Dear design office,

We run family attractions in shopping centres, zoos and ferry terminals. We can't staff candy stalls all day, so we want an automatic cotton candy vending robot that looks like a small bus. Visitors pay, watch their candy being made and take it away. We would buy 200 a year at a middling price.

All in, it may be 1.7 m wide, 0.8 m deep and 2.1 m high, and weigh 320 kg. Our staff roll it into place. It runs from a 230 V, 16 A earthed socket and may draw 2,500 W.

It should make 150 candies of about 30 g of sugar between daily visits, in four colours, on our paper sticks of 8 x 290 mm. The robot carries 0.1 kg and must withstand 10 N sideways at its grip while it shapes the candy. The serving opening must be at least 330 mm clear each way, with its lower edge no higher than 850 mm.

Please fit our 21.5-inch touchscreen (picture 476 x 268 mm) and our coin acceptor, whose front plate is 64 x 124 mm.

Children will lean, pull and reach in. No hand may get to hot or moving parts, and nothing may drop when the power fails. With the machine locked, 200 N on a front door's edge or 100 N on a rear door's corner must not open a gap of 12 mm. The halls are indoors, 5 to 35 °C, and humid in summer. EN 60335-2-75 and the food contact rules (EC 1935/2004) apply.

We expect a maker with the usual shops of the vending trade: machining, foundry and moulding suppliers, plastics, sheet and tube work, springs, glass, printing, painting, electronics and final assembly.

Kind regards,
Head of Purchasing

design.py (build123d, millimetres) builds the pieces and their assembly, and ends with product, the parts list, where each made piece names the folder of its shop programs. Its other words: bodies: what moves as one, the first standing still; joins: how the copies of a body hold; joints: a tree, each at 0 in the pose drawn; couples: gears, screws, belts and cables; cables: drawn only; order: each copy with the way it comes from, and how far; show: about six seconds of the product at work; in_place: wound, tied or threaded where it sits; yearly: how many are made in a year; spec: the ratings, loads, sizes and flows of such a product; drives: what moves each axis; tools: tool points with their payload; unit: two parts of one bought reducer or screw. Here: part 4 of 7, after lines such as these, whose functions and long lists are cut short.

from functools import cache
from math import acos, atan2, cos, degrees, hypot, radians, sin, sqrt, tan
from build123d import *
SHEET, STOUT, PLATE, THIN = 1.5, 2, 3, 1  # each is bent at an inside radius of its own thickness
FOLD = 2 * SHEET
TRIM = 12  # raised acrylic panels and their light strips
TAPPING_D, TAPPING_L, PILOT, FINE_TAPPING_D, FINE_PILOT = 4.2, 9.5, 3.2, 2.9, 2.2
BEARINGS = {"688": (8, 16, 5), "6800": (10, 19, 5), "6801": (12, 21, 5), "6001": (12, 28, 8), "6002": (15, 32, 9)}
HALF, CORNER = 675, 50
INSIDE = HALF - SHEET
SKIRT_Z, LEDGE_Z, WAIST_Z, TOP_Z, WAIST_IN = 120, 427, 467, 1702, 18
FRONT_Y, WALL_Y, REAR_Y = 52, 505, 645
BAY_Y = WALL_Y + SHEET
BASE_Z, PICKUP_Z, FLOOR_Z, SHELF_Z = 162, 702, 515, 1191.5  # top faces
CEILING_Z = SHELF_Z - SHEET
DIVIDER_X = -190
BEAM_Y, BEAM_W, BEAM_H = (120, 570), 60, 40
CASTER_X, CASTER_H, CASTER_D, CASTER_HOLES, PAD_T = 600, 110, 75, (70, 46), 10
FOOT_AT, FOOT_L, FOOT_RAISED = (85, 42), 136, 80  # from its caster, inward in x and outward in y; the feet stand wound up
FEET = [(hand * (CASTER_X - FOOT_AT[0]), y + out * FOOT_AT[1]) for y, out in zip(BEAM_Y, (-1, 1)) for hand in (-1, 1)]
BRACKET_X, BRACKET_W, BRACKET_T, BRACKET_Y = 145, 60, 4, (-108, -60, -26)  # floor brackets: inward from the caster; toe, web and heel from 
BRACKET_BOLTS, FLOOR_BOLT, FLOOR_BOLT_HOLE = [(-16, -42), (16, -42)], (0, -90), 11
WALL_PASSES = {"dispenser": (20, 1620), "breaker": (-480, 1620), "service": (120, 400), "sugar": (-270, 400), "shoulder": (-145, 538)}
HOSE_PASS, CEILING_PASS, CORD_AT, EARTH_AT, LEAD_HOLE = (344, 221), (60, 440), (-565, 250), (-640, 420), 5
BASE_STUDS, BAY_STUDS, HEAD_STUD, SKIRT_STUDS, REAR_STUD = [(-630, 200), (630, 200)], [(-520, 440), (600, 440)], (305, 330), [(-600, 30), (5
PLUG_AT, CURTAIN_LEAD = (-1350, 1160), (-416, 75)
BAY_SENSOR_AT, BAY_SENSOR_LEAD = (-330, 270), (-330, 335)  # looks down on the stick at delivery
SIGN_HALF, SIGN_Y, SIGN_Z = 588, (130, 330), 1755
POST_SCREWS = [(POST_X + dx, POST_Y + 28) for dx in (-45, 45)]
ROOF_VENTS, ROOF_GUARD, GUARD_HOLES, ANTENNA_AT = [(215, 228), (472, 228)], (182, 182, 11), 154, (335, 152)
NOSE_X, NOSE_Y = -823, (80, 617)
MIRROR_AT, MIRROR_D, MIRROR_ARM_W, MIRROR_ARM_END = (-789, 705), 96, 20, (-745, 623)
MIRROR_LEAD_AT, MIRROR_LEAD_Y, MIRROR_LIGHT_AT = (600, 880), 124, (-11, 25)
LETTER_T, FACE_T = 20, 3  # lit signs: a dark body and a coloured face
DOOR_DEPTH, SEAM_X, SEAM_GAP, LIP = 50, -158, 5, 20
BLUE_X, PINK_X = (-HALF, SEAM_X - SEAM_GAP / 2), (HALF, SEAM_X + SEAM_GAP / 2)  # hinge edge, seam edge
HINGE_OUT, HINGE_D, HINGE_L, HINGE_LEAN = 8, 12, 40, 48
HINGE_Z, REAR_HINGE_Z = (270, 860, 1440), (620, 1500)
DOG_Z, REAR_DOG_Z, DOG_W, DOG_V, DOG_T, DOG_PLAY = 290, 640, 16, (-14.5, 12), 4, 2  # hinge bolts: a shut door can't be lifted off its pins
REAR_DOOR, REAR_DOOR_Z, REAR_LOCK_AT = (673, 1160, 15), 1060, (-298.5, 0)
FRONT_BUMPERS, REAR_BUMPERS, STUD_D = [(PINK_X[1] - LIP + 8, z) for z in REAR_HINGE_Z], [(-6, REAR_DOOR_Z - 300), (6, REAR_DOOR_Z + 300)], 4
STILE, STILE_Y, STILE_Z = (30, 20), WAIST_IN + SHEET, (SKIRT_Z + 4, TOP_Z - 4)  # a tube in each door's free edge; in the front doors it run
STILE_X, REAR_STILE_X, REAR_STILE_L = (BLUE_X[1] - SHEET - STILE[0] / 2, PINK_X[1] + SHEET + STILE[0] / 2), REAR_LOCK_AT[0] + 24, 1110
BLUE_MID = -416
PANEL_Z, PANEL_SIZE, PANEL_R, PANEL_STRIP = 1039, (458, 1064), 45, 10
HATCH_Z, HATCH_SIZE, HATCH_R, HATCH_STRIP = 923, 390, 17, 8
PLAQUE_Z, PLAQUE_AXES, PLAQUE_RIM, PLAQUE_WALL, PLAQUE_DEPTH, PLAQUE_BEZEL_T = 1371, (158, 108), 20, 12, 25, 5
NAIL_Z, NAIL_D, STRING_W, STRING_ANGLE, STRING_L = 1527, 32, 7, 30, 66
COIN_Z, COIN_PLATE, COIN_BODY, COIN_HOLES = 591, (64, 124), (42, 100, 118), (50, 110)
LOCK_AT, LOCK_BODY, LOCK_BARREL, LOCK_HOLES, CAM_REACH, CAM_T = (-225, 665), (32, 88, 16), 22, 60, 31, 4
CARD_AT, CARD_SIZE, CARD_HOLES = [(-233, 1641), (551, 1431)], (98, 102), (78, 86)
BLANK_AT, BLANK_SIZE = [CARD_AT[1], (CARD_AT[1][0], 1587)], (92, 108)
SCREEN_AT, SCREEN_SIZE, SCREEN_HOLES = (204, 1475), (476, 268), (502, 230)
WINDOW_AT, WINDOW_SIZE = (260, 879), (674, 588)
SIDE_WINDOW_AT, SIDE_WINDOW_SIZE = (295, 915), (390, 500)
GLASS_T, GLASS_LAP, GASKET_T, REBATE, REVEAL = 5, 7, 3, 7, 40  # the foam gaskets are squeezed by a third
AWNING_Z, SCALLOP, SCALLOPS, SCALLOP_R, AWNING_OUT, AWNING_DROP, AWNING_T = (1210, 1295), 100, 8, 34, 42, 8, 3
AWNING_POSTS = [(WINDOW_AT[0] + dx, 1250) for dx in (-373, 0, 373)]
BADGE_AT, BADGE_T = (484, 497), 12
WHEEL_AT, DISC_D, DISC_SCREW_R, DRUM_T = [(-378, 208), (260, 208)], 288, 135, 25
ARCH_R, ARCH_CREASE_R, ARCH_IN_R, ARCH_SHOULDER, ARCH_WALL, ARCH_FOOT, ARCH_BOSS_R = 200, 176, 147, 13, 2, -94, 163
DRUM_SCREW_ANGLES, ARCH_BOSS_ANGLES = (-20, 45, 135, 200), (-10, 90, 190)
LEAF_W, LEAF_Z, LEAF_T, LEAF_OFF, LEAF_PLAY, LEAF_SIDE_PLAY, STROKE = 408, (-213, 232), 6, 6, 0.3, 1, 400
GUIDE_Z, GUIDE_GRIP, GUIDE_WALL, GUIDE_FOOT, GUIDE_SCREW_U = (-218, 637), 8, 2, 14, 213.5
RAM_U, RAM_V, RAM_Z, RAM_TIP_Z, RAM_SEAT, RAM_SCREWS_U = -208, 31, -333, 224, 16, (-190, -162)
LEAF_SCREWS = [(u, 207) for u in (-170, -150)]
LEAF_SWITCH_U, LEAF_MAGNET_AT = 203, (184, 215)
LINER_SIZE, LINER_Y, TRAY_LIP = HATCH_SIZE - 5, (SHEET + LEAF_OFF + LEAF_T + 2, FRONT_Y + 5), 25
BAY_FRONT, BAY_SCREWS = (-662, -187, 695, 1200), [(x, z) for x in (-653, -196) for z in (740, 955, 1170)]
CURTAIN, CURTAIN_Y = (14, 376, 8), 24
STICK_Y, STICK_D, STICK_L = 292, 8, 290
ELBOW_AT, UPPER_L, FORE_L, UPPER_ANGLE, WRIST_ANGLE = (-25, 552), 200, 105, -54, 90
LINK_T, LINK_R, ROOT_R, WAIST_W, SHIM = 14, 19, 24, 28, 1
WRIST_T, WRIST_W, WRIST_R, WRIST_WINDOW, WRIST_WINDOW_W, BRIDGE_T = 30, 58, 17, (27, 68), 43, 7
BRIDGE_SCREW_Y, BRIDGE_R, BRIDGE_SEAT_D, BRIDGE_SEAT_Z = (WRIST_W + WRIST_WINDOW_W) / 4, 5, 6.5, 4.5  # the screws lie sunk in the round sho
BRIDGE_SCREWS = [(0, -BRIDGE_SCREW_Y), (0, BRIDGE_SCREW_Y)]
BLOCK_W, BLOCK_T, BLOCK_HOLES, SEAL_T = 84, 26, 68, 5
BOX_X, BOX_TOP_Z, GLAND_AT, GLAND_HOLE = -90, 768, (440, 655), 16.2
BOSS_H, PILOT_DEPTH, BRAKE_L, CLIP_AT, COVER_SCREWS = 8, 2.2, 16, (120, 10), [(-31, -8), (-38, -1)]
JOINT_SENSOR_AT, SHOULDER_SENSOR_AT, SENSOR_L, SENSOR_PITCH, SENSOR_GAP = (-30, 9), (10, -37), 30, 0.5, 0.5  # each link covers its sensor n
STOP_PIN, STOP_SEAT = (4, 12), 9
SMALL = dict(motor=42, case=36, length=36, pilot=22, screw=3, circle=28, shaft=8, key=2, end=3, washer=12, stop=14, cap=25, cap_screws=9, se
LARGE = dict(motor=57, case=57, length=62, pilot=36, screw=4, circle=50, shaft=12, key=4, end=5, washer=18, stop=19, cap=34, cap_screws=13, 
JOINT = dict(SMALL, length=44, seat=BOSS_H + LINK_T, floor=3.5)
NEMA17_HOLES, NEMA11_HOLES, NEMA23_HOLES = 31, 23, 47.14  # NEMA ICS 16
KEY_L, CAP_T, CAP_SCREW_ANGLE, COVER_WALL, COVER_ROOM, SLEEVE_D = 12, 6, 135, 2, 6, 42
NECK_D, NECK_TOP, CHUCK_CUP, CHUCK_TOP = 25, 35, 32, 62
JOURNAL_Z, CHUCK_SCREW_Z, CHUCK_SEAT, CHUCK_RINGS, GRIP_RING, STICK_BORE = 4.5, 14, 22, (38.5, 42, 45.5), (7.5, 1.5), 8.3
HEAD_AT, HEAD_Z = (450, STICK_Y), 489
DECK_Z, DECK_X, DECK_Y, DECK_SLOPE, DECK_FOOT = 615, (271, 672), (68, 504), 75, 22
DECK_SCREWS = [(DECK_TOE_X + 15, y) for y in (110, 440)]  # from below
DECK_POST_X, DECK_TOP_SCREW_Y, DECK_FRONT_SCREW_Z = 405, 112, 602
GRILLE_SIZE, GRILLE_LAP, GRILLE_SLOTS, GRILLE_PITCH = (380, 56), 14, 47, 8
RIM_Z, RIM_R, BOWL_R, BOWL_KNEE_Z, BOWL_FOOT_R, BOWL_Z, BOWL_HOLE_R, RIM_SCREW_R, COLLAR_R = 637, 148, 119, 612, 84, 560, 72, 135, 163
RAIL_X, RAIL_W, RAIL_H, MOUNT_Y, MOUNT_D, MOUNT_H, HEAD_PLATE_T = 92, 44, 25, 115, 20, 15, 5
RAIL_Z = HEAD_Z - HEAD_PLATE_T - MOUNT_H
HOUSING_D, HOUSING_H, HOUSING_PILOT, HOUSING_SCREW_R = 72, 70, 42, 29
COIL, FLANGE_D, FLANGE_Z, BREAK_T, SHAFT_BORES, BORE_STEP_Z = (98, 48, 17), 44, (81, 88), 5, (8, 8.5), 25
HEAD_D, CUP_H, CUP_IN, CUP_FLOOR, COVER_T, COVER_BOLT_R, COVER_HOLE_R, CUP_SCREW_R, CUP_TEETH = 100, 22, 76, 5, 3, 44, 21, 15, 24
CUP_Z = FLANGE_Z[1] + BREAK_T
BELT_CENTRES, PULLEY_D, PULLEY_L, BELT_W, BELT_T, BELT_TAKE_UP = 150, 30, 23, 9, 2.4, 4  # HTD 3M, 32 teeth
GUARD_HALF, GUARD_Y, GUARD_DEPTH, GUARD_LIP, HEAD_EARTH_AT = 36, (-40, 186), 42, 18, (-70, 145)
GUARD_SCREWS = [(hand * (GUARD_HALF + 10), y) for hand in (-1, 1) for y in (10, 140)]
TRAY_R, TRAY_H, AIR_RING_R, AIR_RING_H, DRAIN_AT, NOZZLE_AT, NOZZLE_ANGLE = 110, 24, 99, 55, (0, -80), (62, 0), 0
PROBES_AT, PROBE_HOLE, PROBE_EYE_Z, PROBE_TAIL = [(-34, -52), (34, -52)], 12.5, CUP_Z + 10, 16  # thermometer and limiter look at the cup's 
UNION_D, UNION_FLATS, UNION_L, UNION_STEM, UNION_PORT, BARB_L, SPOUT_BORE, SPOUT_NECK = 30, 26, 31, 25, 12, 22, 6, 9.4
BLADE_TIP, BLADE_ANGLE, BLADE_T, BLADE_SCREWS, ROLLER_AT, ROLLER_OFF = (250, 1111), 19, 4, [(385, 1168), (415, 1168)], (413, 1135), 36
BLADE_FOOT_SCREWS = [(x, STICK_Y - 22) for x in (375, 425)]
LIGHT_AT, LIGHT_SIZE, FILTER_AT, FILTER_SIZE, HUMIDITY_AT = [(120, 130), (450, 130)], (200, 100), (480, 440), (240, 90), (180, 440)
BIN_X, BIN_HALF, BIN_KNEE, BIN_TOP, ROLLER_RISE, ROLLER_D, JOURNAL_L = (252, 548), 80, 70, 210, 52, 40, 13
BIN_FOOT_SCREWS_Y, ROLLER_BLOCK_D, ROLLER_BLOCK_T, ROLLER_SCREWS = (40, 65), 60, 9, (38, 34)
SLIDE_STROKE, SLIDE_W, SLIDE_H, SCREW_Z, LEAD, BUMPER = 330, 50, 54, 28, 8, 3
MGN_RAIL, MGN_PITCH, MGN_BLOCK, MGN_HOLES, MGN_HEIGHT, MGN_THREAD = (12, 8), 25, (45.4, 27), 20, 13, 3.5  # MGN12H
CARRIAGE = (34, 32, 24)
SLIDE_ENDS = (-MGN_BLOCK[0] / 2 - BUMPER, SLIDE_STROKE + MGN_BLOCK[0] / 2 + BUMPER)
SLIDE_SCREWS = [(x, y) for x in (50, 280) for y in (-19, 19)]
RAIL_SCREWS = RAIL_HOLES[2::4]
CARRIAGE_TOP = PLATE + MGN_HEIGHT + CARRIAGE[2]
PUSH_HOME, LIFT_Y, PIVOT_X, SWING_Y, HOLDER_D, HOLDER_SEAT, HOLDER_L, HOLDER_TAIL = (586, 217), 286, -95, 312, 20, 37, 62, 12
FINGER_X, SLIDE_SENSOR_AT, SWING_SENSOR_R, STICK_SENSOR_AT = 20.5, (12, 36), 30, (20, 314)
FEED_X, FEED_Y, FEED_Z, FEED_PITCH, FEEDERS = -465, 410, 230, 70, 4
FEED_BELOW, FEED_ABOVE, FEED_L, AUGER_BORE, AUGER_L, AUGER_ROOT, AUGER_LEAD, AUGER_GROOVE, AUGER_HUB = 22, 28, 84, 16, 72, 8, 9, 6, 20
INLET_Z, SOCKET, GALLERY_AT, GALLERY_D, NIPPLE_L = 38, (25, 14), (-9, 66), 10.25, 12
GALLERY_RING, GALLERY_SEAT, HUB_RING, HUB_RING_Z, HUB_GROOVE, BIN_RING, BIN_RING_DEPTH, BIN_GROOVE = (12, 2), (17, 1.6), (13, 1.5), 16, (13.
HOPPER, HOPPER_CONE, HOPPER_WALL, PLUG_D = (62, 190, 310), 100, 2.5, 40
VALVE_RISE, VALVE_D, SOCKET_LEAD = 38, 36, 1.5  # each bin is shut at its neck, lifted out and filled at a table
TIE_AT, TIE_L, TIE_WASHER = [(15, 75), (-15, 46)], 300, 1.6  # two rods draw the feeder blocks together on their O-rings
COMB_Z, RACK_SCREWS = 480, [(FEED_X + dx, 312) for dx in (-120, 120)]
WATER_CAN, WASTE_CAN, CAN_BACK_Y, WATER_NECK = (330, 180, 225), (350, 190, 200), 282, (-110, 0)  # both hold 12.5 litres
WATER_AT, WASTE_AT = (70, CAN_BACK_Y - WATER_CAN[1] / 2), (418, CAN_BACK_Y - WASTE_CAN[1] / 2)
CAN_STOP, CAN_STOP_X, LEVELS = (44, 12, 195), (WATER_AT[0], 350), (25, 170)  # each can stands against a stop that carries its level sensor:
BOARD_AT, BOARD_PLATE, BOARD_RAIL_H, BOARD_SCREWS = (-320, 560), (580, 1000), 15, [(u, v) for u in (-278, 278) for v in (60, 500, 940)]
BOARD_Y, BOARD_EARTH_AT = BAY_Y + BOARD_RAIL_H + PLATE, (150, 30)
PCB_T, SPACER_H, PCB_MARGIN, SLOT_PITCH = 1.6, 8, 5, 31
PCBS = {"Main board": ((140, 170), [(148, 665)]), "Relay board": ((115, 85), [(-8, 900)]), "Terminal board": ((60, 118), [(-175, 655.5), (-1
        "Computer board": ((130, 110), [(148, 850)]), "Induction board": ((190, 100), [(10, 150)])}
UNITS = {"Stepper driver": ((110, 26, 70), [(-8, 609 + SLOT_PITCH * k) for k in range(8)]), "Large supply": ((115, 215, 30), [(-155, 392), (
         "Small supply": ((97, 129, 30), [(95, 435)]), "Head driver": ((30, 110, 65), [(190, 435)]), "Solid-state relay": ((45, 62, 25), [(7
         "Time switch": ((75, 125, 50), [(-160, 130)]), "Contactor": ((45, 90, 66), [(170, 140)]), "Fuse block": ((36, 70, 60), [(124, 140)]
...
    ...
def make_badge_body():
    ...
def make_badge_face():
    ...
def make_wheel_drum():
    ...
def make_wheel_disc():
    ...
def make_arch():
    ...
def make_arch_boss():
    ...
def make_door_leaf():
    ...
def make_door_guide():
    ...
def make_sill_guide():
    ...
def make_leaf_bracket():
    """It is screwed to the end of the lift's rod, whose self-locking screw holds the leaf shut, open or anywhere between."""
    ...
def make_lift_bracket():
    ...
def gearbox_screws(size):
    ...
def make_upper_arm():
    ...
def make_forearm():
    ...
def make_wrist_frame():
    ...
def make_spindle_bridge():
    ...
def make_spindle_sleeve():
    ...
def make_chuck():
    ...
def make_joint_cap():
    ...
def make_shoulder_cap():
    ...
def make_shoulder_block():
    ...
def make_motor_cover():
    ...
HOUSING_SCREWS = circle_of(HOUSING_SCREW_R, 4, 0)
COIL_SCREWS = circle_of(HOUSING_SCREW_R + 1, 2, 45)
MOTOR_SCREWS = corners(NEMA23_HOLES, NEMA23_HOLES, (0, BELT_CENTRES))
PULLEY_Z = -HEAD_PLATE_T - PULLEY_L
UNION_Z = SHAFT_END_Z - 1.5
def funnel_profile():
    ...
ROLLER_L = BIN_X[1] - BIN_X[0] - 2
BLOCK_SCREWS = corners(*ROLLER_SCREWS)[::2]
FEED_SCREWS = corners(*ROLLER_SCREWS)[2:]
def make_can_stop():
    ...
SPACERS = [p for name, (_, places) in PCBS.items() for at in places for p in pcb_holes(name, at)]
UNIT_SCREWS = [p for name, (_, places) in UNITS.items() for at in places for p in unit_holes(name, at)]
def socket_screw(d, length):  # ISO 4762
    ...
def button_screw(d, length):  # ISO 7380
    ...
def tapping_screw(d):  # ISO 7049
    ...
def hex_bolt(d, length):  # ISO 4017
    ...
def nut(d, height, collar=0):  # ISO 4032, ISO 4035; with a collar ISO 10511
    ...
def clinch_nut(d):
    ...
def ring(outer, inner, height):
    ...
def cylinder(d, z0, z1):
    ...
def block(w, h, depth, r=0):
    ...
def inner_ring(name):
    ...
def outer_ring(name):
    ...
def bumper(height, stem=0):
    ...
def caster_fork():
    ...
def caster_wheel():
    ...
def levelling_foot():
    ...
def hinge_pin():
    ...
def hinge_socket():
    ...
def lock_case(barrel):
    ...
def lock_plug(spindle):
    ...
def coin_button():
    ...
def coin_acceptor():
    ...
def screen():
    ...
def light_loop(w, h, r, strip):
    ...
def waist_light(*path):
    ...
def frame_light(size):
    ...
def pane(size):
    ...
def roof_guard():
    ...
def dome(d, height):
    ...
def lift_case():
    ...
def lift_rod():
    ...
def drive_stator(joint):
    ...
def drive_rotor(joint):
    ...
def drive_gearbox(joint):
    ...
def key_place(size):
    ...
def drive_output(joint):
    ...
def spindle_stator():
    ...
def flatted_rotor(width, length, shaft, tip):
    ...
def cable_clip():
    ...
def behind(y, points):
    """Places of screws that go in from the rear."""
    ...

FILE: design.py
def within(frames, places):
    return [frame * place for frame in frames for place in places]

def lifted(z, points=((0, 0),)):
    return on(level(z), points)


def hung(z, points=((0, 0),)):
    return under(level(z), points)


def hinges(hand, y, heights, toward):
    """Halves of lift-off hinges beside a side wall, each leaning its welding edge on the sheet."""
    return [Pos(hand * (HALF + HINGE_OUT), y, z) * Rot(0, 0, 90 + 90 * hand - hand * toward * HINGE_LEAN) for z in heights]


FRONT_HINGE_Y, REAR_HINGE_Y = FRONT_Y - 1, REAR_Y + 1
PADS = [Pos(x, y, 0) * Rot(0, 0, turn) for y, turn in zip(BEAM_Y, (0, 180)) for x in (-CASTER_X, CASTER_X)]
CASTERS = [Pos(frame.position) * Rot(0, 0, 180) for frame in PADS]
BRACKETS = [Pos(hand * (CASTER_X - BRACKET_X), y, 0) * Rot(0, 0, turn) for y, turn in zip(BEAM_Y, (0, 180)) for hand in (-1, 1)]
DOGS = [Plane((hand * INSIDE, y, z), (-hand, 0, 0), (0, 0, -hand * inward)).location
        for hand, y, z, inward in ((-1, FRONT_HINGE_Y, DOG_Z, 1), (1, FRONT_HINGE_Y, DOG_Z, 1), (1, REAR_HINGE_Y, REAR_DOG_Z, -1), (-1, REAR_HINGE_Y, REAR_DOG_Z, -1))]
STOP = under(side(-HALF), [STOP_AT])[0]
WHEELS = on(front(0), WHEEL_AT)
SIDE_WINDOW = side(HALF).location * Pos(*SIDE_WINDOW_AT)
WINDOW = front(0).location * Pos(*WINDOW_AT)
PLAQUE = front(-TRIM).location * Pos(BLUE_MID, PLAQUE_Z)
COIN = front(-TRIM).location * Pos(BLUE_MID, COIN_Z)
MIRROR = front(NOSE_Y[0]).location * Pos(*MIRROR_AT)
LOCK = front(-TRIM).location * Pos(*LOCK_AT)
REAR_LOCKS = [door * Pos(*REAR_LOCK_AT) * Rot(180, 0, 180) for door in REAR_DOORS]
LOCK_SPINDLE, REAR_LOCK_SPINDLE = TRIM + FRONT_Y + SHEET, REAR_DOOR[2] + 2 + SHEET
PLUGS = [lock * Rot(0, 0, -90) for lock in (LOCK, *REAR_LOCKS)]
CAMS = [plug * Pos(0, 0, -spindle - CAM_T) for plug, spindle in zip(PLUGS, (LOCK_SPINDLE, REAR_LOCK_SPINDLE, REAR_LOCK_SPINDLE))]
LIFTS, SLIDES, SMALL_JOINTS = [HATCH, INNER], [PUSH, LIFT], [ELBOW, WRIST]
SHOULDER_OUT = UPPER_ARM * Pos(0, 0, -BLOCK_T - SHIM)
SMALL_OUTS = [link * Pos(0, 0, -LINK_T - SHIM) for link in (FOREARM, HAND)]
SMALL_CAPS = [FOREARM * Pos(0, 0, LINK_T) * Rot(0, 0, CAP_SCREW_ANGLE), HAND * Pos(0, 0, WRIST_T) * Rot(0, 0, CAP_SCREW_ANGLE - WRIST_ANGLE)]
SHOULDER_CAP = UPPER_ARM * Pos(0, 0, LINK_T) * Rot(0, 0, CAP_SCREW_ANGLE - UPPER_ANGLE)
HEAD_PULLEY = HEAD * Pos(0, 0, PULLEY_Z) * Rot(0, 0, -45)
HEAD_MOTOR = HEAD * Pos(0, BELT_CENTRES, 0) * Rot(180, 0, 0)
ROLLER = BIN * side(sum(BIN_X) / 2).location
ROLLER_BLOCKS = [ROLLER * turn * Pos(0, 0, ROLLER_L / 2 + 1 + PLATE) for turn in (Rot(0, 0, 0), Rot(0, 180, 0))]
ROLLER_MOTOR = ROLLER_BLOCKS[0] * Pos(0, 0, ROLLER_BLOCK_T) * Rot(180, 0, 0)
SLIDE_MOTOR = side(SLIDE_ENDS[1] + PLATE).location * Pos(0, SCREW_Z) * Rot(180, 0, 0)
SLIDE_NUT = side(CARRIAGE[0] / 2).location * Pos(0, SCREW_Z)
VALVES = [Pos(x, FEED_Y - INLET_Z, FEED_Z + FEED_ABOVE - SOCKET[1]) for x, _ in row((FEED_X, 0), (FEED_PITCH, 0), FEEDERS)]
HOPPERS = within(VALVES, lifted(VALVE_RISE))
TIE_ENDS = within(FEEDS[:1], under(side(-FEED_PITCH / 2), TIE_AT)) + within(FEEDS[-1:], on(side(FEED_PITCH / 2), TIE_AT))
PROBES = [HEAD * Pos(x, y) * Rot(0, 0, degrees(atan2(-y, -x))) for x, y in PROBES_AT]
STILES = [Pos(x, STILE_Y + STILE[1] / 2, STILE_Z[0]) for x in STILE_X]
CAN_STOPS = [Pos(x, CAN_BACK_Y, BASE_Z) for x in CAN_STOP_X]
LEVEL_SENSORS = [stop * on(front(CAN_STOP[1] - SHEET), [(0, z)])[0] for stop, z in zip(CAN_STOPS, LEVELS)]
WASTE_NECK = (HEAD_AT[0] + DRAIN_AT[0] - WASTE_AT[0], HEAD_AT[1] + DRAIN_AT[1] - WASTE_AT[1])
RINSE_PORT = HEAD * behind(UNION_D / 2, [(0, UNION_Z - UNION_PORT)])[0]
SPOUT = HEAD * Pos(*DRAIN_AT, -HEAD_PLATE_T - funnel_profile()[-1][1])
FANS = under(side(AIR_DUCT_X[0]), [(FAN_Y, z) for z in FAN_Z])
HEAD_TOP, INNER_SPACER_L = THIN + HOUSING_H, JOINT["seat"] - JOINT["floor"] - 2 * BEARINGS["688"][2]
SMALL_BEARINGS = within(SMALL_JOINTS, [Pos(0, 0, z) for z in (JOINT["floor"] - BOSS_H, LINK_T - BEARINGS["688"][2])])
LARGE_BEARINGS = [SHOULDER * Pos(0, 0, LARGE["floor"] + k * BEARINGS["6001"][2]) for k in (0, 1)]
NECK_BEARINGS = [SPINDLE * Pos(0, 0, z) for z in (JOURNAL_Z, NECK_TOP - BEARINGS["6801"][2])]
COLLAR = Pos(*HEAD_AT, RIM_Z - THIN) * Rot(180, 0, 0)
MAINS_PLUG = Plane((*PLUG_AT, 18.5), (sin(radians(30)), cos(radians(30)), 0), (-cos(radians(30)), sin(radians(30)), 0)).location
SWING_SENSOR = SWING * Pos(SWING_SENSOR_R, 0, SWING_Y - STICK_Y - HOLDER_D / 2 - SENSOR_GAP)
# Seats of the earth tags, on bare metal. Screws: the cord's core, head plate, control panel. Studs: five on the body, then one on each door.
EARTHS = [*behind(BAY_Y, [EARTH_AT]), HEAD * Pos(*HEAD_EARTH_AT) * Rot(0, 0, 90), BOARD * Pos(*BOARD_EARTH_AT) * Rot(0, 0, 180),
          *within(lifted(BASE_Z, BASE_STUDS) + behind(BAY_Y, BAY_STUDS), [Rot(0, 0, 180)]), *on(front(WALL_Y), [HEAD_STUD]), *within(hung(LEDGE_Z - SHEET, SKIRT_STUDS), [Rot(0, 0, 180)]),
          *[door * Pos(*REAR_STUD, SHEET) * Rot(0, 0, 90 + 90 * hand) for door, hand in zip(REAR_DOORS, (1, -1))]]
HEAD_BEARINGS = [HEAD * Pos(0, 0, z) for z in (-HEAD_PLATE_T, HEAD_TOP - BEARINGS["6002"][2])]

at = {
    "Base beam": [Pos(0, y, SKIRT_Z + BEAM_H / 2) for y in BEAM_Y],
    "Caster pad": [frame * Pos(0, 0, CASTER_H + PAD_T * flip) * Rot(0, 180 * flip, 0) for frame, flip in zip(PADS, (0, 1, 1, 0))],
    "Caster fork": CASTERS,
    "Caster wheel": within(CASTERS, on(side(0), [(-26, CASTER_D / 2)])),
    "Caster bolt": within(PADS, hung(CASTER_H - 4, corners(*CASTER_HOLES))),
    "Levelling foot": lifted(FOOT_RAISED, FEET),
    "Foot nut": hung(CASTER_H, FEET),
    "Floor bracket": BRACKETS,
    "Bracket bolt": within(BRACKETS, hung(CASTER_H - BRACKET_T, BRACKET_BOLTS)),
    "Head rail": [Pos(HEAD_AT[0] + x, HEAD_AT[1], RAIL_Z) for x in (-RAIL_X, RAIL_X)],
    "Panel rail": within([BOARD], lifted(-PLATE, [(u, 0) for u, v in BOARD_SCREWS if v == BOARD_SCREWS[0][1]])),
    "Panel nut": within([BOARD], hung(-PLATE - STOUT, BOARD_SCREWS)),
    "Shoulder nut": within([SHOULDER], hung(-PLATE, corners(BLOCK_HOLES, BLOCK_HOLES))),
    "Nose ledge": [Pos(0, 0, z) for z in (LEDGE_Z - SHEET, WAIST_Z)],
    "Nose cheek": [Pos(0, y, 0) for y in (NOSE_Y[0], NOSE_Y[1] - SHEET)],
    "Post screw": lifted(SIGN_Z + SHEET, POST_SCREWS),
    "Roof guard": lifted(SIGN_Z, ROOF_VENTS),
    "Roof guard screw": lifted(SIGN_Z + 3, VENT_SCREWS),
    "Hinge pin": hinges(-1, FRONT_HINGE_Y, HINGE_Z, 1) + hinges(1, FRONT_HINGE_Y, HINGE_Z, 1) + hinges(1, REAR_HINGE_Y, REAR_HINGE_Z, -1) + hinges(-1, REAR_HINGE_Y, REAR_HINGE_Z, -1),
    "Hinge socket": hinges(-1, FRONT_HINGE_Y, HINGE_Z, -1) + hinges(1, FRONT_HINGE_Y, HINGE_Z, -1) + hinges(1, REAR_HINGE_Y, REAR_HINGE_Z, 1) + hinges(-1, REAR_HINGE_Y, REAR_HINGE_Z, 1),
    "Door bumper": behind(FRONT_Y, FRONT_BUMPERS) + on(front(REAR_Y), REAR_BUMPERS),
    "Hinge bolt": DOGS,
    "Lid screw": on(side(BOX_X + SHEET), LID_SCREWS),
    "Rear door": REAR_DOORS,
    "Rear stile": within(REAR_DOORS, [Plane((REAR_STILE_X, -REAR_STILE_L / 2, SHEET + STILE[0] / 2), (0, 0, 1), (0, 1, 0)).location]),
    "Bay liner": [front(LINER_Y[1]).location * Pos(BLUE_MID, HATCH_Z) * Rot(0, 0, turn) for turn in (0, 180)],
    "Bay screw": on(front(FRONT_Y - SHEET), BAY_SCREWS),
    "Light curtain": on(side(BLUE_MID - LINER_SIZE / 2), [(CURTAIN_Y, HATCH_Z)]) + under(side(BLUE_MID + LINER_SIZE / 2), [(CURTAIN_Y, HATCH_Z)]),
    "Rear lock": REAR_LOCKS,
    "Rear lock plug": PLUGS[1:],
    "Lock cam": CAMS,
    "Cam screw": within(CAMS, hung(0)),
    "Lock screw": within([LOCK], hung(-TRIM - SHEET, LOCK_SCREWS)),
    "Rear lock screw": within(REAR_LOCKS, hung(-SHEET, LOCK_SCREWS)),
    "Window liner": [WINDOW * Pos(0, 0, -SHEET - REVEAL) * Rot(0, 0, turn) for turn in (0, 180)],
    "Window screw": behind(SHEET, frame_screws(WINDOW_AT, WINDOW_SIZE)),
    "Side window screw": under(side(INSIDE), frame_screws(SIDE_WINDOW_AT, SIDE_WINDOW_SIZE)),
    "Screen screw": behind(SHEET + 2, corners(*SCREEN_HOLES, SCREEN_AT)),
    "Card plate": on(front(0), CARD_AT),
    "Card screw": on(front(-FACE_T), [p for card in CARD_AT for p in corners(*CARD_HOLES, card)]),
    "Card spacer": on(front(SHEET), corners(*CARD_HOLES, CARD_AT[1])),
    "Awning post": on(front(0), AWNING_POSTS),
    "Awning screw": on(front(-AWNING_OUT), AWNING_POSTS),
    "Awning post screw": behind(SHEET, AWNING_POSTS),
    "Coin screw": within([COIN], lifted(3, corners(*COIN_HOLES))),
    "Coin nut": within([COIN], hung(-TRIM - SHEET, corners(*COIN_HOLES))),
    "Wheel drum": WHEELS,
    "Wheel disc": within(WHEELS, lifted(DRUM_T)),
    "Disc screw": within(WHEELS, lifted(DRUM_T + SHEET, circle_of(DISC_SCREW_R, 4))),
    "Arch": WHEELS,
    "Arch boss": within(WHEELS, lifted(0, polar(ARCH_BOSS_R, ARCH_BOSS_ANGLES))),
    "Wheel screw": within(WHEELS, hung(-SHEET, WHEEL_SCREWS)),
    "Door guide": within(LIFTS, [Pos(0, 0, 0), Pos(0, 0, sum(GUIDE_Z)) * Rot(0, 180, 0)]),
    "Hatch guide screw": behind(SHEET + GUIDE_WALL, HATCH_SCREWS),
    "Inner guide screw": within([INNER], behind(GUIDE_WALL, [(u, z) for u, _, z in GUIDE_SCREWS])),
    "Leaf bracket": LIFTS,
    "Leaf screw": within(LIFTS, on(front(LEAF_OFF), LEAF_SCREWS)),
    "Leaf nut": within(LIFTS, behind(LEAF_OFF + LEAF_T + PLATE, LEAF_SCREWS)),
    "Link screw": within(LIFTS, lifted(RAM_TIP_Z + PLATE, [(RAM_U, RAM_V)])),
    "Leaf magnet": within(LIFTS, behind(LEAF_OFF + LEAF_T, [LEAF_MAGNET_AT])),
    "Leaf switch": within(LIFTS, behind(LEAF_OFF + LEAF_T + LEAF_PLAY + GUIDE_WALL, [(LEAF_SWITCH_U, LEAF_MAGNET_AT[1] + z) for z in (0, STROKE)])),
    "Door lift nut": within(LIFTS, on(front(RAM_SEAT - STOUT), [(u, RAM_Z + 18) for u in RAM_SCREWS_U])),
    "Hatch lift bracket": [HATCH],
    "Door lift": LIFTS,
    "Door lift rod": LIFTS,
    "Door lift screw": within(LIFTS, behind(2 * RAM_V - RAM_SEAT, [(u, RAM_Z + 18) for u in RAM_SCREWS_U])),
    # arm
    "Shoulder bearing inner": LARGE_BEARINGS,
    "Shoulder bearing outer": LARGE_BEARINGS,
    "Shoulder gearbox screw": within([SHOULDER], lifted(BLOCK_T - 12, gearbox_screws(LARGE))),
    "Shoulder block screw": within([SHOULDER], lifted(BLOCK_T - 12, corners(BLOCK_HOLES, BLOCK_HOLES))),
    **dict.fromkeys(("Joint stator", "Joint rotor", "Joint gearbox"), within(SMALL_JOINTS, lifted(-BOSS_H))),
    "Motor cover": SMALL_JOINTS,
    "Joint output": within(SMALL_OUTS, lifted(-BOSS_H)),
    "Joint spacer": within(SMALL_BEARINGS[::2], lifted(BEARINGS["688"][2])),
    "Joint bearing inner": SMALL_BEARINGS,
    "Joint bearing outer": SMALL_BEARINGS,
    "Gearbox screw": within(SMALL_JOINTS, lifted(LINK_T - 3.5, gearbox_screws(SMALL))),
    "Stop pin": [frame * Pos(-size["stop"], 0, size["seat"] + 3.5 - STOP_PIN[1]) for frame, size in ((SHOULDER, LARGE), (ELBOW, SMALL), (WRIST, SMALL))],
    "Home sensor": [SHOULDER * Pos(*SHOULDER_SENSOR_AT, BLOCK_T + SHIM - SENSOR_GAP), *within(SMALL_JOINTS, lifted(LINK_T + SHIM - SENSOR_GAP, [JOINT_SENSOR_AT])),
                    *within(SLIDES, on(side(-CARRIAGE[0] / 2 - SENSOR_GAP), [SLIDE_SENSOR_AT])), SWING_SENSOR],
    "Sensor nut": [*under(SHOULDER, [SHOULDER_SENSOR_AT]), *within(SMALL_JOINTS, hung(0, [JOINT_SENSOR_AT])), *within(SLIDES, under(side(SLIDE_ENDS[0] - PLATE), [SLIDE_SENSOR_AT])),
                   *under(SWING, [(SWING_SENSOR_R, 0)])],
    "Joint shim": within(SMALL_OUTS, lifted(LINK_T)),
    "Joint key": within(SMALL_OUTS, [key_place(SMALL)]),
    "End washer": within(SMALL_OUTS, lifted(2 * LINK_T + SHIM)),
    "End screw": within(SMALL_OUTS, lifted(2 * LINK_T + SHIM + 1)),
    "Joint cap": SMALL_CAPS,
    "Cap screw": within([SHOULDER_CAP], lifted(CAP_T, circle_of(LARGE["cap_screws"], 2))) + within(SMALL_CAPS, lifted(CAP_T, circle_of(SMALL["cap_screws"], 2))),
    "Cover screw": within(SMALL_JOINTS, hung(-PLATE, COVER_SCREWS)),
    "Cable clip": within([UPPER_ARM], hung(0, [CLIP_AT])),
    "Clip screw": within([UPPER_ARM], hung(-THIN, [CLIP_AT])),
    "Tail bearing inner": NECK_BEARINGS[:1],
    "Tail bearing outer": NECK_BEARINGS[:1],
    "Spindle bearing inner": NECK_BEARINGS[1:],
    "Spindle bearing outer": NECK_BEARINGS[1:],
    "Spindle motor screw": within([SPINDLE], lifted(BRIDGE_T, corners(NEMA11_HOLES, NEMA11_HOLES))),
    "Bridge screw": within([SPINDLE], lifted(BRIDGE_SEAT_Z, BRIDGE_SCREWS)),
    "Grip ring": [SPINDLE * Pos(0, 0, z) for z in CHUCK_RINGS] + [HOLDER * Pos(0, 0, HOLDER_SEAT + 10)],
    # head
    "Head mount": within([HEAD], lifted(RAIL_Z - HEAD_Z, MOUNTS)),
    "Mount nut": within([HEAD], hung(RAIL_Z - HEAD_Z - PLATE, MOUNTS) + lifted(0, MOUNTS)),
    "Housing screw": within([HEAD], hung(-HEAD_PLATE_T, HOUSING_SCREWS)),
    "Head bearing inner": HEAD_BEARINGS,
    "Head bearing outer": HEAD_BEARINGS,
    "Coil screw": within([HEAD], lifted(HEAD_TOP + COIL[2] - 8, COIL_SCREWS)),
    "Heat break": within([HEAD], lifted(FLANGE_Z[1], circle_of(CUP_SCREW_R, 4))),
    "Lock washer": within([HEAD], lifted(CUP_Z + CUP_FLOOR, circle_of(CUP_SCREW_R, 4)) + lifted(CUP_Z + CUP_H + COVER_T, circle_of(COVER_BOLT_R, 6))),
    "Cup screw": within([HEAD], lifted(CUP_Z + CUP_FLOOR + 0.5, circle_of(CUP_SCREW_R, 4))),
    "Cover bolt": within([HEAD], lifted(CUP_Z + CUP_H + COVER_T + 0.5, circle_of(COVER_BOLT_R, 6))),
    "Head motor washer": within([HEAD], hung(-HEAD_PLATE_T, MOTOR_SCREWS)),
    "Head motor screw": within([HEAD], hung(-HEAD_PLATE_T - 0.8, MOTOR_SCREWS)),
    "Guard screw": within([HEAD], hung(-HEAD_PLATE_T - STOUT, GUARD_SCREWS)),
    "Head sensor nut": within(PROBES, hung(-HEAD_PLATE_T)),
    "Nozzle fitting": [NOZZLE * Rot(180, 0, 0)],
    "Deck screw": hung(FLOOR_Z - SHEET, DECK_SCREWS) + lifted(DECK_Z, [(DECK_POST_X, DECK_TOP_SCREW_Y)]) + on(front(DECK_Y[0]), [(DECK_POST_X, DECK_FRONT_SCREW_Z)]),
    "Grille screw": on(SLOPE, row((0, 0), (GRILLE_SIZE[0] + GRILLE_LAP, 0), 2)),
    "Bowl screw": lifted(RIM_Z, moved(circle_of(RIM_SCREW_R, 2), HEAD_AT)),
    "Bowl nut": within([COLLAR], lifted(SHEET, circle_of(RIM_SCREW_R, 2))),
    "Blade screw": on(front(STICK_Y - BLADE_T / 2), BLADE_SCREWS),
    "Blade nut": behind(STICK_Y + BLADE_T / 2 + PLATE, BLADE_SCREWS),
    "Axle nut": under(BLADE_TAB.offset(-PLATE), [(0, 0)]),
    "Blade foot screw": hung(CEILING_Z - PLATE, BLADE_FOOT_SCREWS),
    "Chamber light": hung(CEILING_Z, LIGHT_AT),
    "Ceiling screw": hung(CEILING_Z - 2, LIGHT_SCREWS + [HUMIDITY_AT, BAY_SENSOR_AT]),
    "Filter stud": hung(SHELF_Z, FILTER_STUDS),
    "Filter nut": hung(CEILING_Z - 2, FILTER_STUDS),
    "Optical sensor": [place * Rot(0, 0, -90) for place in lifted(SHELF_Z, [STICK_SENSOR_AT]) + hung(CEILING_Z, [BAY_SENSOR_AT])],
    # stick dispenser
    "Bin wall": [BIN * Pos(sum(BIN_X) / 2, 0, 0) * Rot(0, 0, turn) for turn in (0, 180)],
    "Bin foot screw": lifted(SHELF_Z + PLATE, BIN_FOOT_SCREWS) + lifted(SHELF_Z + 2, [STICK_SENSOR_AT]),
    "Roller block": ROLLER_BLOCKS[:1],
    "Floating block": ROLLER_BLOCKS[1:],
    "Roller bearing inner": ROLLER_BLOCKS,
    "Roller bearing outer": ROLLER_BLOCKS,
    "Roller motor screw": within(ROLLER_BLOCKS[:1], lifted(ROLLER_BLOCK_T + 4, BLOCK_SCREWS)),
    "Roller block screw": within(ROLLER_BLOCKS[1:], lifted(ROLLER_BLOCK_T, BLOCK_SCREWS)),
    "Slide frame": SLIDES,
    "Slide rail": within(SLIDES, lifted(PLATE)),
    "Slide block": within(SLIDES, lifted(PLATE)),
    "Rail screw": within(SLIDES, lifted(PLATE + MGN_RAIL[1] - 4.5, RAIL_SCREWS)),
    "Carriage": within(SLIDES, lifted(PLATE + MGN_HEIGHT)),
    "Carriage screw": within(SLIDES, lifted(CARRIAGE_TOP + PLATE, corners(MGN_HOLES, MGN_HOLES))),
    "Slide stator": within(SLIDES, [SLIDE_MOTOR]),
    "Slide rotor": within(SLIDES, [SLIDE_MOTOR]),
    "Slide nut": within(SLIDES, [SLIDE_NUT]),
    "Slide motor screw": within(SLIDES, [SLIDE_MOTOR * place for place in lifted(PLATE, corners(NEMA17_HOLES, NEMA17_HOLES))]),
    "Slide nut screw": within(SLIDES, [SLIDE_NUT * place for place in lifted(3.5, row((0, 0), (0, 16), 2))]),
    "Slide bumper": within(SLIDES, under(side(SLIDE_ENDS[0]), [(0, 17)]) + on(side(SLIDE_ENDS[1]), [(0, 11.5)])),
    "Slide screw": within([PUSH], lifted(PLATE, SLIDE_SCREWS)),
    "Lift stud": within([LIFT], lifted(-SHEET, SLIDE_SCREWS)),
    "Lift stud nut": within([LIFT], lifted(PLATE, SLIDE_SCREWS)),
    "Swing gearbox screw": within([SWING], lifted(PLATE, gearbox_screws(SMALL))),
    # sugar and water
    "Feeder block": FEEDS,
    "Feed screw": FEEDS,
    "Feed motor": within(FEEDS, lifted(-STOUT)),
    "Feed motor shaft": within(FEEDS, lifted(-STOUT)),
    "Feed set screw": within(FEEDS, on(side(2.5 + 5), [(0, AUGER_HUB / 2)])),
    "Feed motor screw": within(FEEDS, hung(-STOUT - 4, FEED_SCREWS)),
    "Hub ring": within(FEEDS, lifted(HUB_RING_Z)),
    "Bin ring": within(FEEDS, on(front(FEED_ABOVE - BIN_RING_DEPTH), [(0, INLET_Z)])),
    "Gallery ring": within(FEEDS, on(side(FEED_PITCH / 2 - GALLERY_SEAT[1] / 2), [GALLERY_AT])),
    "Hose nipple": within(FEEDS[:1], under(side(-FEED_PITCH / 2), [GALLERY_AT])) + within(FEEDS[-1:], on(side(FEED_PITCH / 2), [GALLERY_AT])),
    "Rack screw": lifted(BASE_Z + STOUT, RACK_SCREWS),
    "Sugar bin": HOPPERS,
    "Bin valve": VALVES,
    "Bin valve plug": VALVES,
    "Tie rod": within(TIE_ENDS[2:], lifted((TIE_L - FEEDERS * FEED_PITCH) / 2)),
    "Tie washer": TIE_ENDS,
    "Tie nut": within(TIE_ENDS, lifted(TIE_WASHER)),
    "Rinse valve screw": lifted(BASE_Z + 2, RINSE_SCREWS),
    "Bin plug": within(HOPPERS, lifted(HOPPER[2], [(0, -50)])),
    "Pump screw": lifted(BASE_Z + 3, PUMP_SCREWS),
    "Can stop": CAN_STOPS,
    "Level sensor": LEVEL_SENSORS,
    # electrics
    "Panel screw": within([BOARD], lifted(0, BOARD_SCREWS)),
    "Board spacer": within([BOARD], lifted(0, SPACERS)),
    "Board screw": within([BOARD], lifted(SPACER_H + PCB_T, SPACERS)),
    "Unit screw": within([BOARD], lifted(2, UNIT_SCREWS)),
    "Mains cover post": within([BOARD], lifted(0, COVER_POSTS)),
    "Mains cover screw": within([BOARD], lifted(MAINS_COVER_H + MAINS_COVER[2], COVER_POSTS)),

    **{name: within([BOARD], lifted(SPACER_H, places)) for name, (_, places) in PCBS.items()},
    **{name: within([BOARD], lifted(0, places)) for name, (_, places) in UNITS.items()},
    **{name: [place * Rot(0, 0, turn) for place in within([BOARD], lifted(0, places))] for name, (_, turn, places) in DUCTS.items()},
    "Blower screw": behind(BAY_Y + 2, BLOWER_SCREWS) + behind(BAY_Y + 3, LOW_BLOWER_SCREWS),
    "Heater shutter": FANS,
    "Heater fan": within(FANS, lifted(THIN)),
    "Fan screw": under(side(AIR_DUCT_X[0] - THIN - 3), FAN_SCREWS),
    "Breaker screw": on(front(WALL_Y - 2), BREAKER_SCREWS),
    "Door switch": on(front(FRONT_Y), SWITCH_AT) + behind(REAR_Y, REAR_SWITCH_AT),
    "Door magnet": behind(STILE_Y + STILE[1], [(x + 17 * hand, z) for (x, z), hand in zip(SWITCH_AT, (1, -1))])
                   + on(front(REAR_Y + 2 + REAR_DOOR[2] - SHEET), [(2.5 * x, z) for x, z in REAR_SWITCH_AT]),
    "Grommet": behind(BAY_Y, list(WALL_PASSES.values())) + on(side(DIVIDER_X), [HOSE_PASS]) + lifted(SHELF_Z, [CEILING_PASS]) + hung(TOP_Z - SHEET, [ANTENNA_AT])
               + on(side(-INSIDE), [MIRROR_LEAD_AT]) + on(WINDSCREEN, [(MIRROR_LEAD_Y, 0)]),
    "Lead bush": [*behind(SHEET, [LIGHT_LEADS["Panel light"], LIGHT_LEADS["Hatch light"]]), *on(front(WAIST_IN), [LIGHT_LEADS["Blue waist light"]]),
                  *behind(SHEET, [LIGHT_LEADS["Window light"], LIGHT_LEADS["Screen light"]]), *on(front(WAIST_IN), [LIGHT_LEADS["Pink waist light"]]),
                  *under(side(INSIDE), [SIDE_LEADS["Side light"]]), *on(side(HALF - WAIST_IN), [SIDE_LEADS["Side waist light"]]), *on(side(-INSIDE), [SIDE_LEADS["Nose light"]]),
                  *under(side(NOSE_X + WAIST_IN), [SIDE_LEADS["Nose light"]]), *behind(FRONT_Y + SHEET, SWITCH_AT), *lifted(SHELF_Z, [CURTAIN_LEAD, BAY_SENSOR_LEAD]),
                  *on(front(REAR_Y - SHEET), REAR_SWITCH_AT), *within(LEVEL_SENSORS, hung(-SHEET))],
    "Cable gland": on(side(BOX_X + SHEET), [GLAND_AT]) + behind(REAR_Y, [CORD_AT]),
    "Gland nut": under(side(BOX_X), [GLAND_AT]) + on(front(REAR_Y - SHEET), [CORD_AT]),
    "Earth screw": [seat * hung(-t)[0] for seat, t in zip(EARTHS, (SHEET, HEAD_PLATE_T, PLATE))],
    "Earth stud": within(EARTHS[3:5], lifted(-STOUT)) + within(EARTHS[5:], lifted(-SHEET)),
    "Earth tag": EARTHS,
    "Earth washer": within(EARTHS, lifted(1)),
    "Earth nut": within(EARTHS, lifted(1.5)),
}


def copies(piece, places):
    return [place * piece for place in places]


if __name__ == "__main__":
    assembly = Compound(children=[
        # Cabinet
        *copies(make_base_beam(), at["Base beam"]),  # Base beam
        *copies(make_caster_pad(), at["Caster pad"]),  # Caster pad
        Pos() * make_base_plate(),  # Base plate-1
        Pos() * make_left_wall(),  # Left wall-1
        Pos() * make_right_wall(),  # Right wall-1
        Pos() * make_roof(),  # Roof-1
        Pos() * make_front_frame(),  # Front frame-1
        Pos() * make_back_wall(),  # Back wall-1
        Pos() * make_rear_frame(),  # Rear frame-1
        Pos() * make_post_rib(),  # Post rib-1
        Pos() * make_divider(),  # Divider-1
        Pos() * make_chamber_floor(),  # Chamber floor-1
        Pos() * make_chamber_roof(),  # Chamber roof-1
        Pos() * make_pickup_floor(),  # Pickup floor-1
        Pos() * make_pickup_roof(),  # Pickup roof-1
        Pos() * make_bay_front(),  # Bay front-1
        *copies(make_bay_liner(), at["Bay liner"]),  # Bay liner
        *copies(tapping_screw(TAPPING_D), at["Bay screw"]),  # Bay screw
        *copies(block(*CURTAIN, 2), at["Light curtain"]),  # Light curtain
        *copies(make_can_stop(), at["Can stop"]),  # Can stop
        Pos() * make_shoulder_box(),  # Shoulder box-1
        Pos() * make_shoulder_lid(),  # Shoulder lid-1
        *copies(button_screw(4, 8), at["Lid screw"]),  # Lid screw
        Pos() * make_deck_post(),  # Deck post-1
        Pos() * make_filter_hood(),  # Filter hood-1
        Pos() * make_air_duct(),  # Air duct-1
        Pos() * make_bin_comb(),  # Bin comb-1
        Pos() * make_sign_base(),  # Sign base-1
        Pos() * make_nose_skirt(),  # Nose skirt-1
        Pos() * make_nose_waist(),  # Nose waist-1
        Pos() * make_nose_wrap(),  # Nose wrap-1
        *copies(make_head_rail(), at["Head rail"]),  # Head rail
        *copies(make_panel_rail(), at["Panel rail"]),  # Panel rail
        *copies(make_nose_ledge(), at["Nose ledge"]),  # Nose ledge
        *copies(make_nose_cheek(), at["Nose cheek"]),  # Nose cheek
        INNER * make_lift_bracket(),  # Inner lift bracket-1
        Pos() * make_sign_post(),  # Sign post-1
        *copies(tapping_screw(TAPPING_D), at["Post screw"]),  # Post screw
        *copies(roof_guard(), at["Roof guard"]),  # Roof guard
        *copies(tapping_screw(TAPPING_D), at["Roof guard screw"]),  # Roof guard screw
        Pos(*ANTENNA_AT, SIGN_Z) * dome(40, 16),  # Antenna-1
        *copies(caster_fork(), at["Caster fork"]),  # Caster fork
        *copies(caster_wheel(), at["Caster wheel"]),  # Caster wheel
        *copies(hex_bolt(8, 12), at["Caster bolt"]),  # Caster bolt
        *copies(levelling_foot(), at["Levelling foot"]),  # Levelling foot
        *copies(nut(12, 10.8), at["Foot nut"]),  # Foot nut
        *copies(make_floor_bracket(), at["Floor bracket"]),  # Floor bracket
        *copies(hex_bolt(8, 12), at["Bracket bolt"]),  # Bracket bolt
        *copies(hinge_pin(), at["Hinge pin"]),  # Hinge pin
        *copies(hinge_socket(), at["Hinge socket"]),  # Hinge socket
        *copies(make_hinge_bolt(), at["Hinge bolt"]),  # Hinge bolt
        *copies(bumper(2, 4), at["Door bumper"]),  # Door bumper
        *copies(nut(5, 4.7), at["Shoulder nut"]),  # Shoulder nut
        *copies(clinch_nut(4), at["Panel nut"]),  # Panel nut
        MIRROR * make_mirror_body(),  # Mirror body-1
        MIRROR * Pos(0, 0, LETTER_T) * make_mirror_face(),  # Mirror face-1
        MIRROR * Pos(0, 0, LETTER_T) * make_mirror_arm_face(),  # Mirror arm face-1
        MIRROR * Pos(*MIRROR_LIGHT_AT) * Rot(180, 0, 0) * block(30, 20, 5, 2),  # Mirror light-1
        SIDE_WINDOW * make_side_frame(),  # Side frame-1
        SIDE_WINDOW * make_side_gasket(),  # Side gasket-1
        SIDE_WINDOW * Pos(0, 0, REBATE - GLASS_T) * pane(SIDE_WINDOW_SIZE),  # Side pane-1
        *copies(button_screw(3, 8), at["Side window screw"]),  # Side window screw
        SIDE_WINDOW * frame_light(SIDE_WINDOW_SIZE),  # Side light-1
        side(HALF).location * Pos(sum(NOSE_Y) / 2, 190) * make_side_plate(),  # Side plate-1
        Pos() * waist_light((HALF - 3, FRONT_Y), (HALF - 3, REAR_Y)),  # Side waist light-1
        Pos() * waist_light((-HALF, NOSE_Y[1] - 3), (NOSE_X + 3, NOSE_Y[1] - 3, 2), (NOSE_X + 3, NOSE_Y[0] + 3, 2), (-HALF, NOSE_Y[0] + 3)),  # Nose light-1
        # Blue door
        Pos() * make_blue_face(),  # Blue face-1
        Pos() * make_blue_rim(),  # Blue rim-1
        Pos() * make_blue_waist(),  # Blue waist-1
        Pos() * make_blue_skirt(),  # Blue skirt-1
        STILES[0] * make_front_stile(),  # Blue stile-1
        *copies(make_lift_bracket(), at["Hatch lift bracket"]),  # Hatch lift bracket
        front(0).location * Pos(BLUE_MID, PANEL_Z) * make_blue_panel(),  # Blue panel-1
        front(0).location * Pos(BLUE_MID, PANEL_Z) * light_loop(*PANEL_SIZE, PANEL_R, PANEL_STRIP),  # Panel light-1
        front(0).location * Pos(BLUE_MID, HATCH_Z) * light_loop(HATCH_SIZE, HATCH_SIZE, HATCH_R, HATCH_STRIP),  # Hatch light-1
        Pos() * waist_light((3 - HALF, DOOR_DEPTH), (3 - HALF, 3, 2), (BLUE_X[1], 3)),  # Blue waist light-1
        front(0).location * Pos(BLUE_MID, NAIL_Z) * make_nail_inlay(),  # Nail inlay-1
        PLAQUE * make_plaque_wall(),  # Plaque wall-1
        PLAQUE * Pos(0, 0, PLAQUE_DEPTH - FACE_T) * make_plaque_face(),  # Plaque face-1
        PLAQUE * Pos(0, 0, PLAQUE_DEPTH) * make_plaque_bezel(),  # Plaque bezel-1
        COIN * coin_acceptor(),  # Coin acceptor-1
        COIN * coin_button(),  # Coin button-1
        *copies(button_screw(4, 25), at["Coin screw"]),  # Coin screw
        *copies(nut(4, 3.2), at["Coin nut"]),  # Coin nut
        LOCK * lock_case(40),  # Lock-1
        PLUGS[0] * lock_plug(LOCK_SPINDLE),  # Lock plug-1
        *copies(socket_screw(4, 20), at["Lock screw"]),  # Lock screw
        *copies(make_lock_cam(), at["Lock cam"]),  # Lock cam
        *copies(button_screw(5, 8), at["Cam screw"]),  # Cam screw
        # Pink door
        Pos() * make_pink_face(),  # Pink face-1
        Pos() * make_pink_rim(),  # Pink rim-1
        Pos() * make_pink_waist(),  # Pink waist-1
        Pos() * make_pink_skirt(),  # Pink skirt-1
        STILES[1] * make_front_stile(),  # Pink stile-1
        *copies(make_window_liner(), at["Window liner"]),  # Window liner
        front(FOLD).location * Pos(*BLANK_AT[0]) * make_card_backing(),  # Card backing-1
        front(FOLD).location * Pos(*BLANK_AT[1]) * make_blanking_plate(),  # Blanking plate-1
        WINDOW * make_window_frame(),  # Window frame-1
        WINDOW * make_window_gasket(),  # Window gasket-1
        WINDOW * Pos(0, 0, REBATE - GLASS_T) * pane(WINDOW_SIZE),  # Window pane-1
        *copies(button_screw(3, 8), at["Window screw"]),  # Window screw
        WINDOW * frame_light(WINDOW_SIZE),  # Window light-1
        front(0).location * Pos(*SCREEN_AT) * make_screen_bezel(),  # Screen bezel-1
        front(0).location * Pos(*SCREEN_AT) * frame_light(SCREEN_SIZE),  # Screen light-1
        front(SHEET).location * Pos(*SCREEN_AT) * screen(),  # Screen-1
        *copies(button_screw(3, 10), at["Screen screw"]),  # Screen screw
        *copies(make_card_plate(), at["Card plate"]),  # Card plate
        *copies(tapping_screw(FINE_TAPPING_D), at["Card screw"]),  # Card screw
        *copies(ring(7, 3.2, SHEET), at["Card spacer"]),  # Card spacer
        Pos() * make_awning(),  # Awning-1
        *copies(make_awning_post(), at["Awning post"]),  # Awning post
        *copies(button_screw(4, 10), at["Awning screw"]),  # Awning screw
        *copies(button_screw(4, 10), at["Awning post screw"]),  # Awning post screw
        front(0).location * Pos(*BADGE_AT) * make_badge_body(),  # Badge body-1
        front(-BADGE_T).location * Pos(*BADGE_AT) * make_badge_face(),  # Badge face-1
        Pos() * waist_light((PINK_X[1], 3), (HALF - 3, 3, 2), (HALF - 3, DOOR_DEPTH)),  # Pink waist light-1
        # Wheels and rear doors
        *copies(make_wheel_drum(), at["Wheel drum"]),  # Wheel drum
        *copies(make_wheel_disc(), at["Wheel disc"]),  # Wheel disc
        *copies(button_screw(4, 10), at["Disc screw"]),  # Disc screw
        *copies(make_arch(), at["Arch"]),  # Arch
        *copies(make_arch_boss(), at["Arch boss"]),  # Arch boss
        *copies(button_screw(4, 12), at["Wheel screw"]),  # Wheel screw
        *copies(make_rear_door(), at["Rear door"]),  # Rear door
        *copies(make_rear_stile(), at["Rear stile"]),  # Rear stile
        *copies(lock_case(12), at["Rear lock"]),  # Rear lock
        *copies(lock_plug(REAR_LOCK_SPINDLE), at["Rear lock plug"]),  # Rear lock plug
        *copies(button_screw(4, 8), at["Rear lock screw"]),  # Rear lock screw
        # Sliding doors
        HATCH * make_door_leaf(),  # Hatch leaf-1
        INNER * make_door_leaf(),  # Inner leaf-1
        *copies(make_door_guide(), at["Door guide"]),  # Door guide
        SILL * make_sill_guide(),  # Sill guide-1
        *copies(button_screw(3, 10), at["Hatch guide screw"]),  # Hatch guide screw
        *copies(tapping_screw(FINE_TAPPING_D), at["Inner guide screw"]),  # Inner guide screw
        *copies(make_leaf_bracket(), at["Leaf bracket"]),  # Leaf bracket
        *copies(button_screw(4, 16), at["Leaf screw"]),  # Leaf screw
        *copies(nut(4, 3.2, 1.8), at["Leaf nut"]),  # Leaf nut
        *copies(button_screw(6, 16), at["Link screw"]),  # Link screw
        *copies(block(14, 30, 8, 2), at["Leaf magnet"]),  # Leaf magnet
        *copies(block(14, 30, 8, 2), at["Leaf switch"]),  # Leaf switch
        *copies(lift_case(), at["Door lift"]),  # Door lift
        *copies(lift_rod(), at["Door lift rod"]),  # Door lift rod
        *copies(socket_screw(5, 40), at["Door lift screw"]),  # Door lift screw
        *copies(nut(5, 4.7), at["Door lift nut"]),  # Door lift nut
        # Arm
        SHOULDER * drive_stator("Shoulder"),  # Shoulder stator-1
        SHOULDER * drive_rotor("Shoulder"),  # Shoulder rotor-1
        SHOULDER * drive_gearbox("Shoulder"),  # Shoulder gearbox-1
        SHOULDER_OUT * drive_output("Shoulder"),  # Shoulder output-1
        *copies(drive_stator("Joint"), at["Joint stator"]),  # Joint stator
        *copies(drive_rotor("Joint"), at["Joint rotor"]),  # Joint rotor
        *copies(drive_gearbox("Joint"), at["Joint gearbox"]),  # Joint gearbox
        *copies(drive_output("Joint"), at["Joint output"]),  # Joint output
        SWING * drive_stator("Swing"),  # Swing stator-1
        SWING * drive_rotor("Swing"),  # Swing rotor-1
        SWING * drive_gearbox("Swing"),  # Swing gearbox-1
        SWING * Rot(0, 0, 180) * drive_output("Swing"),  # Swing output-1
        SHOULDER * make_shoulder_block(),  # Shoulder block-1
        *copies(inner_ring("6001"), at["Shoulder bearing inner"]),  # Shoulder bearing inner
        *copies(outer_ring("6001"), at["Shoulder bearing outer"]),  # Shoulder bearing outer
        SHOULDER * Pos(0, 0, BLOCK_T - SEAL_T) * ring(28, 16, SEAL_T),  # Shoulder seal-1
        SHOULDER * Pos(0, 0, BLOCK_T - SEAL_T) * ring(16, 12, SEAL_T + SHIM),  # Seal sleeve-1
        *copies(socket_screw(4, 20), at["Shoulder gearbox screw"]),  # Shoulder gearbox screw
        *copies(socket_screw(5, 25), at["Shoulder block screw"]),  # Shoulder block screw
        SHOULDER_OUT * key_place(LARGE) * block(4, 4, KEY_L),  # Shoulder key-1
        UPPER_ARM * Pos(0, 0, LINK_T) * ring(18, 5.3, 1),  # Shoulder washer-1
        UPPER_ARM * Pos(0, 0, LINK_T + 1) * button_screw(5, 10),  # Shoulder end screw-1
        SHOULDER_CAP * make_shoulder_cap(),  # Shoulder cap-1
        UPPER_ARM * make_upper_arm(),  # Upper arm-1
        FOREARM * make_forearm(),  # Forearm-1
        HAND * make_wrist_frame(),  # Wrist frame-1
        *copies(inner_ring("688"), at["Joint bearing inner"]),  # Joint bearing inner
        *copies(outer_ring("688"), at["Joint bearing outer"]),  # Joint bearing outer
        *copies(socket_screw(3, 25), at["Gearbox screw"]),  # Gearbox screw
        *copies(cylinder(STOP_PIN[0], 0, STOP_PIN[1]), at["Stop pin"]),  # Stop pin
        *copies(cylinder(5, -SENSOR_L, 0), at["Home sensor"]),  # Home sensor
        *copies(nut(5, 2.5), at["Sensor nut"]),  # Sensor nut
        *copies(ring(10.5, 8, SHIM), at["Joint shim"]),  # Joint shim
        *copies(ring(10.5, 8, INNER_SPACER_L), at["Joint spacer"]),  # Joint spacer
        *copies(block(2, 2, KEY_L), at["Joint key"]),  # Joint key
        *copies(ring(12, 3.2, 1), at["End washer"]),  # End washer
        *copies(button_screw(3, 10), at["End screw"]),  # End screw
        *copies(make_joint_cap(), at["Joint cap"]),  # Joint cap
        *copies(button_screw(2.5, 12), at["Cap screw"]),  # Cap screw
        *copies(make_motor_cover(), at["Motor cover"]),  # Motor cover
        *copies(button_screw(3, 8), at["Cover screw"]),  # Cover screw
        *copies(cable_clip(), at["Cable clip"]),  # Cable clip
        *copies(button_screw(3, 6), at["Clip screw"]),  # Clip screw
        SPINDLE * make_spindle_bridge(),  # Spindle bridge-1
        SPINDLE * make_spindle_sleeve(),  # Spindle sleeve-1
        *copies(inner_ring("6800"), at["Tail bearing inner"]),  # Tail bearing inner
        *copies(outer_ring("6800"), at["Tail bearing outer"]),  # Tail bearing outer
        *copies(inner_ring("6801"), at["Spindle bearing inner"]),  # Spindle bearing inner
        *copies(outer_ring("6801"), at["Spindle bearing outer"]),  # Spindle bearing outer
        SPINDLE * spindle_stator(),  # Spindle stator-1
        SPINDLE * flatted_rotor(28, 32, 5, 20),  # Spindle rotor-1
        *copies(button_screw(2.5, 10), at["Spindle motor screw"]),  # Spindle motor screw
        *copies(button_screw(3, 10), at["Bridge screw"]),  # Bridge screw
        SPINDLE * make_chuck(),  # Chuck-1
